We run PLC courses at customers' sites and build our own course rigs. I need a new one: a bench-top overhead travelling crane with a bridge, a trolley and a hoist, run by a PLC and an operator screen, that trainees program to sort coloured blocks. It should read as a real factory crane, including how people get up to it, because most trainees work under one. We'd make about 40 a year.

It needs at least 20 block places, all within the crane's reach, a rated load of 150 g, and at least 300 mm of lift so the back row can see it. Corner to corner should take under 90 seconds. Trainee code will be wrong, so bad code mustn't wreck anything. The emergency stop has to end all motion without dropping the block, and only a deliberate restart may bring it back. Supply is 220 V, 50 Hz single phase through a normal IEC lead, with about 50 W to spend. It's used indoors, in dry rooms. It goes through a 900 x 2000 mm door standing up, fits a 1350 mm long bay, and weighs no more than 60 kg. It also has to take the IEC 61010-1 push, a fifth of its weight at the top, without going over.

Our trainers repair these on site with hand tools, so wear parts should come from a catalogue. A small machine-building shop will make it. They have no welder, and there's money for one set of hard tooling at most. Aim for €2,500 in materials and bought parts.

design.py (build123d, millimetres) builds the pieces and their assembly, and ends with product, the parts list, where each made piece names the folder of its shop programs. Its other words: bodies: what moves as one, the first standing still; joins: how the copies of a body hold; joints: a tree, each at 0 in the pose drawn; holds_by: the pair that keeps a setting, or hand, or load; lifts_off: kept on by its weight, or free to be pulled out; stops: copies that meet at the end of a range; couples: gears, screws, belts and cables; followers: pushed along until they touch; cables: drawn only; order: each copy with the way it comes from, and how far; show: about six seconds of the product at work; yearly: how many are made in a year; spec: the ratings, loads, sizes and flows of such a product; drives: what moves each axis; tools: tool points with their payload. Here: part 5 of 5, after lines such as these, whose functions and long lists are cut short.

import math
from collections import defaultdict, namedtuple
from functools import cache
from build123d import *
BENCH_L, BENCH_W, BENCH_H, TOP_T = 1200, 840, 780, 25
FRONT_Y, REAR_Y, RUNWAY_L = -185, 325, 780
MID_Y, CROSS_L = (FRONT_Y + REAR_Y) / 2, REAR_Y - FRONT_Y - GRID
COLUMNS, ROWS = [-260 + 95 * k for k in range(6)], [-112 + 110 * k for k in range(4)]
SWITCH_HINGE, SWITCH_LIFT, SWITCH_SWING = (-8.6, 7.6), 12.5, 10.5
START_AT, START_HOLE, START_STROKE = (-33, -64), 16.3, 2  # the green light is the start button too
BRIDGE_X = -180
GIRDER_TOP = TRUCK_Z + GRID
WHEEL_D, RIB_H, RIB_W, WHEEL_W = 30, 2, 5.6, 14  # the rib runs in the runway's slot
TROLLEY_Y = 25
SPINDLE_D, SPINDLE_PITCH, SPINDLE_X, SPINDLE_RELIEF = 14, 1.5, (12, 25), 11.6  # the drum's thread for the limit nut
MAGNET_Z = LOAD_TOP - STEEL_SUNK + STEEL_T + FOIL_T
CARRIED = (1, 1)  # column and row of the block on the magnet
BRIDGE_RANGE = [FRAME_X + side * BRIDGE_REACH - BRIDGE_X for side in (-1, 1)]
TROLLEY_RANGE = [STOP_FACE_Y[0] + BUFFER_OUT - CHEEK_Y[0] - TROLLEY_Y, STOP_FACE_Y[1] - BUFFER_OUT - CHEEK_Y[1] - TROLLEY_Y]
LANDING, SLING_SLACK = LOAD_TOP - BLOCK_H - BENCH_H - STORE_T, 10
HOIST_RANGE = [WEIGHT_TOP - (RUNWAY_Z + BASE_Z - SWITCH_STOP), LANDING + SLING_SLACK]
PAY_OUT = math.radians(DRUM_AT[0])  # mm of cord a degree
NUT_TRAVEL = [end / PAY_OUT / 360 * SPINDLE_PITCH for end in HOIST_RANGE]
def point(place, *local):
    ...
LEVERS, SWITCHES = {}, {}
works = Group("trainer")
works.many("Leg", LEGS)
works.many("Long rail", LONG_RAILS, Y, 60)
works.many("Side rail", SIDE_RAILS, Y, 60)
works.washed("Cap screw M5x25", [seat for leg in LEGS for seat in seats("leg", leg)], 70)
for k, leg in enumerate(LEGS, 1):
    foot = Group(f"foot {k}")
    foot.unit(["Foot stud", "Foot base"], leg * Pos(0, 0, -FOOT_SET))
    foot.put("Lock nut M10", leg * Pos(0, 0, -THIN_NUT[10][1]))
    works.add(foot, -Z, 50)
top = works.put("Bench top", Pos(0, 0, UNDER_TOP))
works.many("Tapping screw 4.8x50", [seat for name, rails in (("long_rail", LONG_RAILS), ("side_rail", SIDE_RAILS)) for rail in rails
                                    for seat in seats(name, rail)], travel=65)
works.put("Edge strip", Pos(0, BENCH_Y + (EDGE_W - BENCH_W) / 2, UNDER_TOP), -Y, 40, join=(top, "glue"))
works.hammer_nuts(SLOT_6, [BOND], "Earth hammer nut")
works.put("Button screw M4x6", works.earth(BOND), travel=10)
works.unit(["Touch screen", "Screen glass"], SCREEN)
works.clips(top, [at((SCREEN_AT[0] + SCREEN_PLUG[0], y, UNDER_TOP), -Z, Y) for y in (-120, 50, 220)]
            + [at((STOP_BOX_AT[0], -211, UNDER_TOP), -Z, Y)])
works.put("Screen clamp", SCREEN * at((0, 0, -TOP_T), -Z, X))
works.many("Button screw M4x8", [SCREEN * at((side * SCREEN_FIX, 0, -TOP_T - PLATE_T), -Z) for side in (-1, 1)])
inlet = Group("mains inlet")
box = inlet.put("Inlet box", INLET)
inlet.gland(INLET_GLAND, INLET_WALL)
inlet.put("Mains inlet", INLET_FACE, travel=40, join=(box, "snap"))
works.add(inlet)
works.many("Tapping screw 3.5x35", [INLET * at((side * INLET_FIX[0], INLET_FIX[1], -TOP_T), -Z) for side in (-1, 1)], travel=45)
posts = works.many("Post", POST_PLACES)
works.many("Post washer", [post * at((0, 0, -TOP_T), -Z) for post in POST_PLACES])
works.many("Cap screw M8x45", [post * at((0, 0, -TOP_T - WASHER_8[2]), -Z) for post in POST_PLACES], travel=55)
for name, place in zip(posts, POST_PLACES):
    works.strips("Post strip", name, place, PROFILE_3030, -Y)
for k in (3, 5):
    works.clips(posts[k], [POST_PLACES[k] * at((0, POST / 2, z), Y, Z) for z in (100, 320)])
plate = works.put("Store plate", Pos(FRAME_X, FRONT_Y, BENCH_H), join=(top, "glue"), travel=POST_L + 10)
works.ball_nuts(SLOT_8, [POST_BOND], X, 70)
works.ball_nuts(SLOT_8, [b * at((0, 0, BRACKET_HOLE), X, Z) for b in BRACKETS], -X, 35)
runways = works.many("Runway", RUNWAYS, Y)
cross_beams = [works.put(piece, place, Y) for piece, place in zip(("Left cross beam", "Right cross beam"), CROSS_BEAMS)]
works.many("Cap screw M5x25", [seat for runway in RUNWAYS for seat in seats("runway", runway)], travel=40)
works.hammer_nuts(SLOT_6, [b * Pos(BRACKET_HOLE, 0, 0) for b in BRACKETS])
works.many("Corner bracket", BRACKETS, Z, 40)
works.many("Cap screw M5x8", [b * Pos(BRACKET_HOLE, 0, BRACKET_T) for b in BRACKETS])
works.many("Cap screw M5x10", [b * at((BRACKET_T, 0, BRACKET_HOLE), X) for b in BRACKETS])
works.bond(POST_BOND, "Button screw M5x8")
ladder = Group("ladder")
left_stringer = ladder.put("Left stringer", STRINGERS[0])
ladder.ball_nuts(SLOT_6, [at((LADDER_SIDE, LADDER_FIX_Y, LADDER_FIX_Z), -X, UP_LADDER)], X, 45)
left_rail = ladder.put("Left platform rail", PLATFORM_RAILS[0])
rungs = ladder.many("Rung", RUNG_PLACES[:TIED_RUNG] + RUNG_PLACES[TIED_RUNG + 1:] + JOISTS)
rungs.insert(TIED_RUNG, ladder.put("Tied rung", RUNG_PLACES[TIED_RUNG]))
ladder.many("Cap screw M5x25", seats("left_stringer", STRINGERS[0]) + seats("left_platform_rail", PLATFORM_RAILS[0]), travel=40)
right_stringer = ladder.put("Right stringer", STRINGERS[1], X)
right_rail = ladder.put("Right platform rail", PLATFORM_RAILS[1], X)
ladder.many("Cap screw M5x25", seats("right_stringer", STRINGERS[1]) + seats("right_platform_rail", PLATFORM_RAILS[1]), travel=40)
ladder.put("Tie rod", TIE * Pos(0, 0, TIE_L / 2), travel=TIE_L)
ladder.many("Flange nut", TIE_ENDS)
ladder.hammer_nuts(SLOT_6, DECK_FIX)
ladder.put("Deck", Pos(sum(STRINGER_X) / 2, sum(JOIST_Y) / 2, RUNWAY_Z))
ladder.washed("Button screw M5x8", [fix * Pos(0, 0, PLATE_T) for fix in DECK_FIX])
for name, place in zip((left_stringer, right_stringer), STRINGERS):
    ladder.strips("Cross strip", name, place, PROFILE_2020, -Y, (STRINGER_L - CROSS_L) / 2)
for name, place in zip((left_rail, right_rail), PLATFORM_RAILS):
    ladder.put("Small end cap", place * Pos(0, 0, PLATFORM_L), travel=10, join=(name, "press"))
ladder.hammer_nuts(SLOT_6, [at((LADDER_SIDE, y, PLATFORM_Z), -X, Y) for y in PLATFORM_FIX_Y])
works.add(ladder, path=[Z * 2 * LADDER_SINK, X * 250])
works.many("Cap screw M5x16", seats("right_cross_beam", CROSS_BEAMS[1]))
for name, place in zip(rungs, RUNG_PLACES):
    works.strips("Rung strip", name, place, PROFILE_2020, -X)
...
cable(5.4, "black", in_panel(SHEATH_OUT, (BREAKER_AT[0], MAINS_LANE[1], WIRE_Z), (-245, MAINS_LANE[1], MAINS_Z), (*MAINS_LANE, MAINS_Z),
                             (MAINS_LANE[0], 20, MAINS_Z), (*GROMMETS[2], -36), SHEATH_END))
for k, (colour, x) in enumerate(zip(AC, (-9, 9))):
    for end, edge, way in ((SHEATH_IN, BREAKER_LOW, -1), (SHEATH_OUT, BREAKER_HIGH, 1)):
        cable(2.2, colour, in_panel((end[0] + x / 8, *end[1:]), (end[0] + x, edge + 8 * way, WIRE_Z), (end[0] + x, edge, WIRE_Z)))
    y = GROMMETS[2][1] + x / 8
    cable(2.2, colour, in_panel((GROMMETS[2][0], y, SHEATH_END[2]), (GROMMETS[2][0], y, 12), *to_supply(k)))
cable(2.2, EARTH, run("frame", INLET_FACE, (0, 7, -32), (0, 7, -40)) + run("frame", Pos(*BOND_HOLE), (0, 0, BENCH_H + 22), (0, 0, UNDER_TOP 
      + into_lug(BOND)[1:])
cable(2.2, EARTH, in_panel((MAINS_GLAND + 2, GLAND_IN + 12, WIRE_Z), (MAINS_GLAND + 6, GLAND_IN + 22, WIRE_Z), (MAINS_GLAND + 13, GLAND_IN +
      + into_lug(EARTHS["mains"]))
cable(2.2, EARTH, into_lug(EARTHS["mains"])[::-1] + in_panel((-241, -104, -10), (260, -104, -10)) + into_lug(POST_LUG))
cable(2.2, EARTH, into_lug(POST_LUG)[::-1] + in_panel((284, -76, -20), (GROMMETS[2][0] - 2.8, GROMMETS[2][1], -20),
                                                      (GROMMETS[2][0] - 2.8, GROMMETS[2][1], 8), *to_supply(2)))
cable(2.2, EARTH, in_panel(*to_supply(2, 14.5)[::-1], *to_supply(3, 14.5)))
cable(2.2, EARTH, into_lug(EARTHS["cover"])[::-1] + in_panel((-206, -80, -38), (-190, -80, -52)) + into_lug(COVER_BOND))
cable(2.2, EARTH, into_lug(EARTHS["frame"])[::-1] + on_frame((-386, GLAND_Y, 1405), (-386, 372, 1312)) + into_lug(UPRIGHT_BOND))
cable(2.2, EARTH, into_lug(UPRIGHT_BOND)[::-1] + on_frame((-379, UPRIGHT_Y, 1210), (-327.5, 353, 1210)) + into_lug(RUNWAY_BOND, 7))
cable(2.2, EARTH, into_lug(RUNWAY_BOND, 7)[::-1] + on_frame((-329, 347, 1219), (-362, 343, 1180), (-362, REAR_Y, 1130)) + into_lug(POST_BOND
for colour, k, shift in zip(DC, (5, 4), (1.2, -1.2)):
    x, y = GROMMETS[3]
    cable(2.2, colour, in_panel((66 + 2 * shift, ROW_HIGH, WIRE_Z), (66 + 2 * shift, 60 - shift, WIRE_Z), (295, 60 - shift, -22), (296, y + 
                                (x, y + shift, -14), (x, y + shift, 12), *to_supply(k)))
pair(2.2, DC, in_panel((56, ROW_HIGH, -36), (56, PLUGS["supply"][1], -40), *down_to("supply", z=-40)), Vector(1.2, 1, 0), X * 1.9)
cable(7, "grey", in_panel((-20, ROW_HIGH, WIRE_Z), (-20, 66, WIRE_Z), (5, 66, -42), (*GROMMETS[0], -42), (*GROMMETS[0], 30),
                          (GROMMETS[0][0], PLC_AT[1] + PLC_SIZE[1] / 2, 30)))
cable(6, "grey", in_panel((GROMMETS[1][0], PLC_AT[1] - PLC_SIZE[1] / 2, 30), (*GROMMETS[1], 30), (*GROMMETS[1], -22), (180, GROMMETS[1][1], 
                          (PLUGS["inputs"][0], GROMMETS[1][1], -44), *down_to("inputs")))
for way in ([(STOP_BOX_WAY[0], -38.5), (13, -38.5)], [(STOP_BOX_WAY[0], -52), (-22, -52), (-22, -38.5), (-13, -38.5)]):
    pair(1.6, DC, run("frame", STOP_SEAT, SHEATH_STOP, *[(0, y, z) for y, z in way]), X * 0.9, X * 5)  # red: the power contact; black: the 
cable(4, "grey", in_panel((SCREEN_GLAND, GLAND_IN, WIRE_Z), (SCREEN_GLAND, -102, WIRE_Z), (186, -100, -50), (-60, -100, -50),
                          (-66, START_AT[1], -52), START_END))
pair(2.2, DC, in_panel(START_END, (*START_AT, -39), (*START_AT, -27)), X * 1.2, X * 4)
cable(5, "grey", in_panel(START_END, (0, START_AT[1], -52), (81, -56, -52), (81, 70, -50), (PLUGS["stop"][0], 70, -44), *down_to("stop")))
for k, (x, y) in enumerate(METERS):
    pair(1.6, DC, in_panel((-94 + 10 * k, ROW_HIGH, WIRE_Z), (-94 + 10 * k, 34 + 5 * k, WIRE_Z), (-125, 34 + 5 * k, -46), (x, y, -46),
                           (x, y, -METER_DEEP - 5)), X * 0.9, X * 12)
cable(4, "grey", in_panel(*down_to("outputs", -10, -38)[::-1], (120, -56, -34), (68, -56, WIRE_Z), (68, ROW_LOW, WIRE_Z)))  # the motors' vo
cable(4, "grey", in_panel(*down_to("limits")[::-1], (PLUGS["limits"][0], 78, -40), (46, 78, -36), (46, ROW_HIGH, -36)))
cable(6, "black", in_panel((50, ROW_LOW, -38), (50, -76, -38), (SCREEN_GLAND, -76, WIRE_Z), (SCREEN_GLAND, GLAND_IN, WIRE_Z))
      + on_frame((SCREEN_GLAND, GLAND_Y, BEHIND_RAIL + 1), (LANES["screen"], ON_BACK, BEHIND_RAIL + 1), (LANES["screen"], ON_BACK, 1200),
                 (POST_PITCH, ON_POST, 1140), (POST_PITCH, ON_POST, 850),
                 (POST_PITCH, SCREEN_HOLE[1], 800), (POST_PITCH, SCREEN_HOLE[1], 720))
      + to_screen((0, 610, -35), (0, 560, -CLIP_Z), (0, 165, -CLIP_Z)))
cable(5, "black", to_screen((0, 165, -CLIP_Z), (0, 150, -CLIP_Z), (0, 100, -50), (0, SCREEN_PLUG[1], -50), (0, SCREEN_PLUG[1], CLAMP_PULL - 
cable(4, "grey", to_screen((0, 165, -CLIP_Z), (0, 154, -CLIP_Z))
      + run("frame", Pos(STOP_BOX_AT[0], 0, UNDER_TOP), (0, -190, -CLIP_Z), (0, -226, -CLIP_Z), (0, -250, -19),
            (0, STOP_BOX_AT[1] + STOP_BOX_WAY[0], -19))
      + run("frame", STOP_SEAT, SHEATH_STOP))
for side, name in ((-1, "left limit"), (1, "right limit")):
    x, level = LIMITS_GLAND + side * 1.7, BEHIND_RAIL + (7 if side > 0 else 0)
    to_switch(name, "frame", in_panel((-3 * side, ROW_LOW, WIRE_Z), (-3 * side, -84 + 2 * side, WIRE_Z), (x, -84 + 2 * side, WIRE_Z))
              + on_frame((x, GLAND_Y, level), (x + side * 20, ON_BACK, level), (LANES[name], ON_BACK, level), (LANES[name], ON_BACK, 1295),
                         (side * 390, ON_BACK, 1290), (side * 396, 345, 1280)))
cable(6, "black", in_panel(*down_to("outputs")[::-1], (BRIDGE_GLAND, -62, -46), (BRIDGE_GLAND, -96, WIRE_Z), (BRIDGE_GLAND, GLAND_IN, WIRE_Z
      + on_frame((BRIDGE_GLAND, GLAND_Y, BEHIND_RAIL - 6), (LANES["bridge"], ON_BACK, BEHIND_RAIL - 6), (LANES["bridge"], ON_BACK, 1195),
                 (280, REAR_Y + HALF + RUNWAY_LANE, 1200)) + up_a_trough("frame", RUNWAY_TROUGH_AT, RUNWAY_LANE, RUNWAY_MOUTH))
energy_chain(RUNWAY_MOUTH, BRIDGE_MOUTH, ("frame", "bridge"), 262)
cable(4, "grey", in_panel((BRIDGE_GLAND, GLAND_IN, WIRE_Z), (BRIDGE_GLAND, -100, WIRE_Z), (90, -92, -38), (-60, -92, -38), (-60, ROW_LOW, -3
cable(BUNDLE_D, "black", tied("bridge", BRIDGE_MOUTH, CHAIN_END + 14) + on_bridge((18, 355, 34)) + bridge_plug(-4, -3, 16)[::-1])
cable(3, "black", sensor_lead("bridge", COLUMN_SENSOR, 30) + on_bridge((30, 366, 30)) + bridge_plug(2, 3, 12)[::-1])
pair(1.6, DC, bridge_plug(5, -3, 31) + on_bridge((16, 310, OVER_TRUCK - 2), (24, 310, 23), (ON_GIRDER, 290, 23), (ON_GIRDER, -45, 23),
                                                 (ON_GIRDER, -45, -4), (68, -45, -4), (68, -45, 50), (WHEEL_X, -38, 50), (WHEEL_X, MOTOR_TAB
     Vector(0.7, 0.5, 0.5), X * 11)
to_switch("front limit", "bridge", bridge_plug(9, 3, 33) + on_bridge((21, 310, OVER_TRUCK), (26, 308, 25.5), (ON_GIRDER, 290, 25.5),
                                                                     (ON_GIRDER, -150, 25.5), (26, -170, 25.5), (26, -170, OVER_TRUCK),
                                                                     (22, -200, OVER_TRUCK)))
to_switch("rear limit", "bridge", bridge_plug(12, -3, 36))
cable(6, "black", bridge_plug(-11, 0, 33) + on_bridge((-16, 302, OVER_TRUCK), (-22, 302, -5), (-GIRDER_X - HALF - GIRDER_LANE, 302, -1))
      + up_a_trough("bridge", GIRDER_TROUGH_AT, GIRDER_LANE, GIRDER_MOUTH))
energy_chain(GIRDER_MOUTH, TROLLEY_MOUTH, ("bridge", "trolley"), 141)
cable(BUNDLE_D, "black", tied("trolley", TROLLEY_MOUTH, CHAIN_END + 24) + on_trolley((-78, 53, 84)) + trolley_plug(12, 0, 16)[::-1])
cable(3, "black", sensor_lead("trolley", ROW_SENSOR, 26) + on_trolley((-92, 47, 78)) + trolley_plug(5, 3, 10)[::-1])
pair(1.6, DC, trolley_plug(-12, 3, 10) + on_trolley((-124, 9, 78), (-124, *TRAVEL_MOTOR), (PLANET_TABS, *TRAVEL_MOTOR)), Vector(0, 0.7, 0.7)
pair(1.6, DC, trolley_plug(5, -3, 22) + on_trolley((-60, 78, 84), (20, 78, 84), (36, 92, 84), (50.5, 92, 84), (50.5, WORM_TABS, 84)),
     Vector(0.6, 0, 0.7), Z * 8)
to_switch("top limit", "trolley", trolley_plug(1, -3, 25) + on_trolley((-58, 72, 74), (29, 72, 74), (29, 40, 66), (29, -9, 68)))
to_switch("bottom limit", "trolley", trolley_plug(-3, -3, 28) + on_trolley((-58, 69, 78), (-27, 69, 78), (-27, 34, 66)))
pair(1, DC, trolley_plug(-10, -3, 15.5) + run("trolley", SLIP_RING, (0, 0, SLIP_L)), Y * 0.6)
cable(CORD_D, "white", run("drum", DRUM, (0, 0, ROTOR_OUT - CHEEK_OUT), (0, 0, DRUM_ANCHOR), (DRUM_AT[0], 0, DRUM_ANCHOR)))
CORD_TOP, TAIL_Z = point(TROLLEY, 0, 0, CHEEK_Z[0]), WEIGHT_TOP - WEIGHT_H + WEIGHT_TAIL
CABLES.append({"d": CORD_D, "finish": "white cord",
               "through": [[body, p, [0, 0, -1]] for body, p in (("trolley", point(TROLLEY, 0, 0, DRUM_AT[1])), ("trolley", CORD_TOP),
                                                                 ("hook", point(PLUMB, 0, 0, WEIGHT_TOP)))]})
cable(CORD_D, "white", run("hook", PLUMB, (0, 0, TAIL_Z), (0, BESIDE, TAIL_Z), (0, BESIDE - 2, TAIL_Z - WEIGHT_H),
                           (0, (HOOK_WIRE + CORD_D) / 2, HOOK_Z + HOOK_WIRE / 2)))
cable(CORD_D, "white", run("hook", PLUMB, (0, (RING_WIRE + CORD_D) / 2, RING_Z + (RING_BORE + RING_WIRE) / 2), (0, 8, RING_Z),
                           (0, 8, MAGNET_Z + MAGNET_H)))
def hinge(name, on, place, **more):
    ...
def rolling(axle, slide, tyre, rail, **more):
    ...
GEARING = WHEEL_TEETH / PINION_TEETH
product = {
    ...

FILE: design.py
    "joints": [
        {"name": "bridge", "type": "slide", "on": "frame", "moves": "bridge", "at": point(BRIDGE, 0, MID_Y, 0), "axis": [1, 0, 0],
         "range": BRIDGE_RANGE, "lifts_off": True},
        {"name": "trolley", "type": "slide", "on": "bridge", "moves": "trolley", "at": point(TROLLEY, 0, 0, GIRDER_TOP), "axis": [0, 1, 0],
         "range": TROLLEY_RANGE, "lifts_off": True},
        {"name": "cord", "type": "cord", "on": "trolley", "moves": "hook", "at": CORD_TOP, "axis": [0, 0, -1], "range": HOIST_RANGE},
        hinge("cross shaft", "bridge", GEAR),
        hinge("bridge rotor", "bridge", MOTOR_X),
        hinge("front idler", "bridge", WHEELS[-1, FRONT_Y]),
        hinge("rear idler", "bridge", WHEELS[-1, REAR_Y]),
        *[hinge(name, "trolley", axle) for name, axle in AXLES.items()],
        hinge("trolley rotor", "trolley", MOTOR_Y),
        hinge("hoist", "trolley", DRUM, moves="drum", range=[end / PAY_OUT for end in HOIST_RANGE]),
        {"name": "limit nut", "type": "slide", "on": "trolley", "moves": "limit nut", "at": point(LIMIT_NUT, 0, 0, 0), "axis": [-1, 0, 0],
         "range": NUT_TRAVEL},
        *[hinge(name, on, place * Rot(180, 0, 0), range=[0, SWITCH_SWING]) for name, (on, lever, place) in LEVERS.items()],
        {"name": "stop button", "type": "slide", "on": "frame", "moves": "stop head", "at": point(STOP_BUTTON, 0, 0, 0), "axis": [0, 0, -1],
         "range": [0, 5], "holds_by": [stop_body, stop_head]},
        {"name": "start button", "type": "slide", "on": "frame", "moves": "start lens", "at": point(START_BUTTON, 0, 0, 0), "axis": [0, 1, 0],
         "range": [0, START_STROKE], "holds_by": [start_body, start_lens]},
    ],
    "stops": [
        *[{"joint": "bridge", "at": end, "between": [wheels[side, FRONT_Y], buffer]}
          for end, side, buffer in zip(BRIDGE_RANGE, (-1, 1), runway_buffers)],
        *[{"joint": "trolley", "at": end, "between": [rollers[axle, -1], buffer]} for end, axle, buffer in zip(TROLLEY_RANGE, AXLES, girder_buffers)],
        {"joint": "cord", "at": HOIST_RANGE[0], "between": [weight, eye]},
    ],
    "couples": [
        rolling("cross shaft", "bridge", tyres[1, FRONT_Y][1], runways[0], ratio=math.degrees(2 / WHEEL_D)),
        rolling("front idler", "bridge", tyres[-1, FRONT_Y][1], runways[0]),
        rolling("rear idler", "bridge", tyres[-1, REAR_Y][1], runways[1]),
        {"follows": "bridge rotor", "drive": "cross shaft", "ratio": -GEARING, "between": [pinion, bridge_gear]},
        rolling("drive axle", "trolley", tyres["drive axle", -1][1], left_girder),
        rolling("idle axle", "trolley", tyres["idle axle", -1][0], left_girder),
        {"follows": "trolley rotor", "drive": "drive axle", "ratio": -1, "between": [motor_gear, axle_gear]},
        {"follows": "cord", "drive": "hoist", "ratio": PAY_OUT, "drum": drum},
        {"follows": "limit nut", "drive": "hoist", "ratio": SPINDLE_PITCH / 360, "between": [limit_nut, drum]},
    ],
    "followers": [{"joint": name, "between": [LEVERS[name][1], striker], "toward": -1} for name, striker in
                  (("left limit", forks[-1, REAR_Y]), ("right limit", forks[1, REAR_Y]), ("front limit", right_cheek), ("rear limit", right_cheek),
                   ("top limit", weight), ("bottom limit", trip_screw))],
    # Bridge and trolley are rated by the grip of their driven tyres, 0.75 of 17 N and of 4.7 N; they need about 3 N and 1 N.
    # The hoist is rated by its motor behind its resistor: 24 N steadily and 67 N stalled, against 3 N of hook and payload; 28 mm/s.
    "drives": [
        {"joint": "bridge", "by": bridge_motor, "rated": 10, "peak": 13, "speed": 37},
        {"joint": "trolley", "by": trolley_motor[::2], "rated": 3, "peak": 3.5, "speed": 43},
        {"joint": "hoist", "by": hoist_motor[::2], "rated": 0.25, "peak": 0.7, "speed": 155, "brake": True},
    ],
    "tools": [{"on": magnet, "at": point(PLUMB, 0, 0, MAGNET_Z), "payload_kg": 0.15}],
    # Rails: 220 V 50 Hz from the fused inlet through the 30 mA breaker to the supply; 24 V 6.5 A from the supply to the terminal row.
    # 0 V is earthed at the supply. 24 V by the row's three 1 A fuses: PLC 0.3 A; screen 0.25 A; the two sensors.
    # 24 V by the board's T2A fuse: the magnet (0.1 A, K7), which a stop leaves on so that no block drops, and the stop chain.
    # The board's resettable fuse F2, 0.2 A, guards the magnet's way through slip ring and hoist cord.
    # Stop chain: one contact of the stop button, then master relay K8, which the green button pulls in; K8 holds itself through the other contact.
    # Behind K8 lie all motors, the coils of K1 to K6 and the green light: a stop cuts and brakes them, and only the green button brings them back.
    # Bridge motor: K1, K2, R1, Q1, bridge cable. Trolley motor: K3, K4, R2, Q2, and hoist motor: K5, K6, R3, by the bridge and trolley cables.
    # The resistors hold stalled motors to 0.26, 0.24 and 0.2 A: their gears survive, and the open teeth press with 40 N at most.
    # A pair of relays at rest shorts its motor, which brakes it. Each of K1 to K6 returns to 0 V through the closed contact of its own limit
    # switch, so that a limit, or a broken core, stops that direction whatever the program does.
    # Q1 and Q2 start bridge and trolley at 15 and 17 mm/s, and ramp them up and down under the PLC's output "fast": the hook sways 4 mm or so.
    # PLC outputs: K1 to K7 and "fast". PLC inputs, switched to 0 V: the runway's two limits by their own leads; the girder's two limits and the
    # column sensor by the bridge cable; the top and bottom limits and the row sensor by both.
    # The terminal row has 96 clamps for 53 wire ends on 21 potentials. The cover's earth wire is 300 long; it is drawn short
    "cables": CABLES,
    "order": works.steps,
    "show": [
        {"move": {"hoist": -60 / PAY_OUT}, "seconds": 0.8},
        {"move": {"bridge": 346, "trolley": 150}, "seconds": 1.8},
        {"move": {"bridge": COLUMNS[CARRIED[0]] - BRIDGE_X, "trolley": ROWS[CARRIED[1]] - TROLLEY_Y}, "seconds": 1.8},
        {"move": {"hoist": LANDING / PAY_OUT}, "seconds": 1.6},
    ],
    "spec": {"size": [BENCH_L, BENCH_W, None], "grams": 52000, "volts": 220, "watts": 50},
}
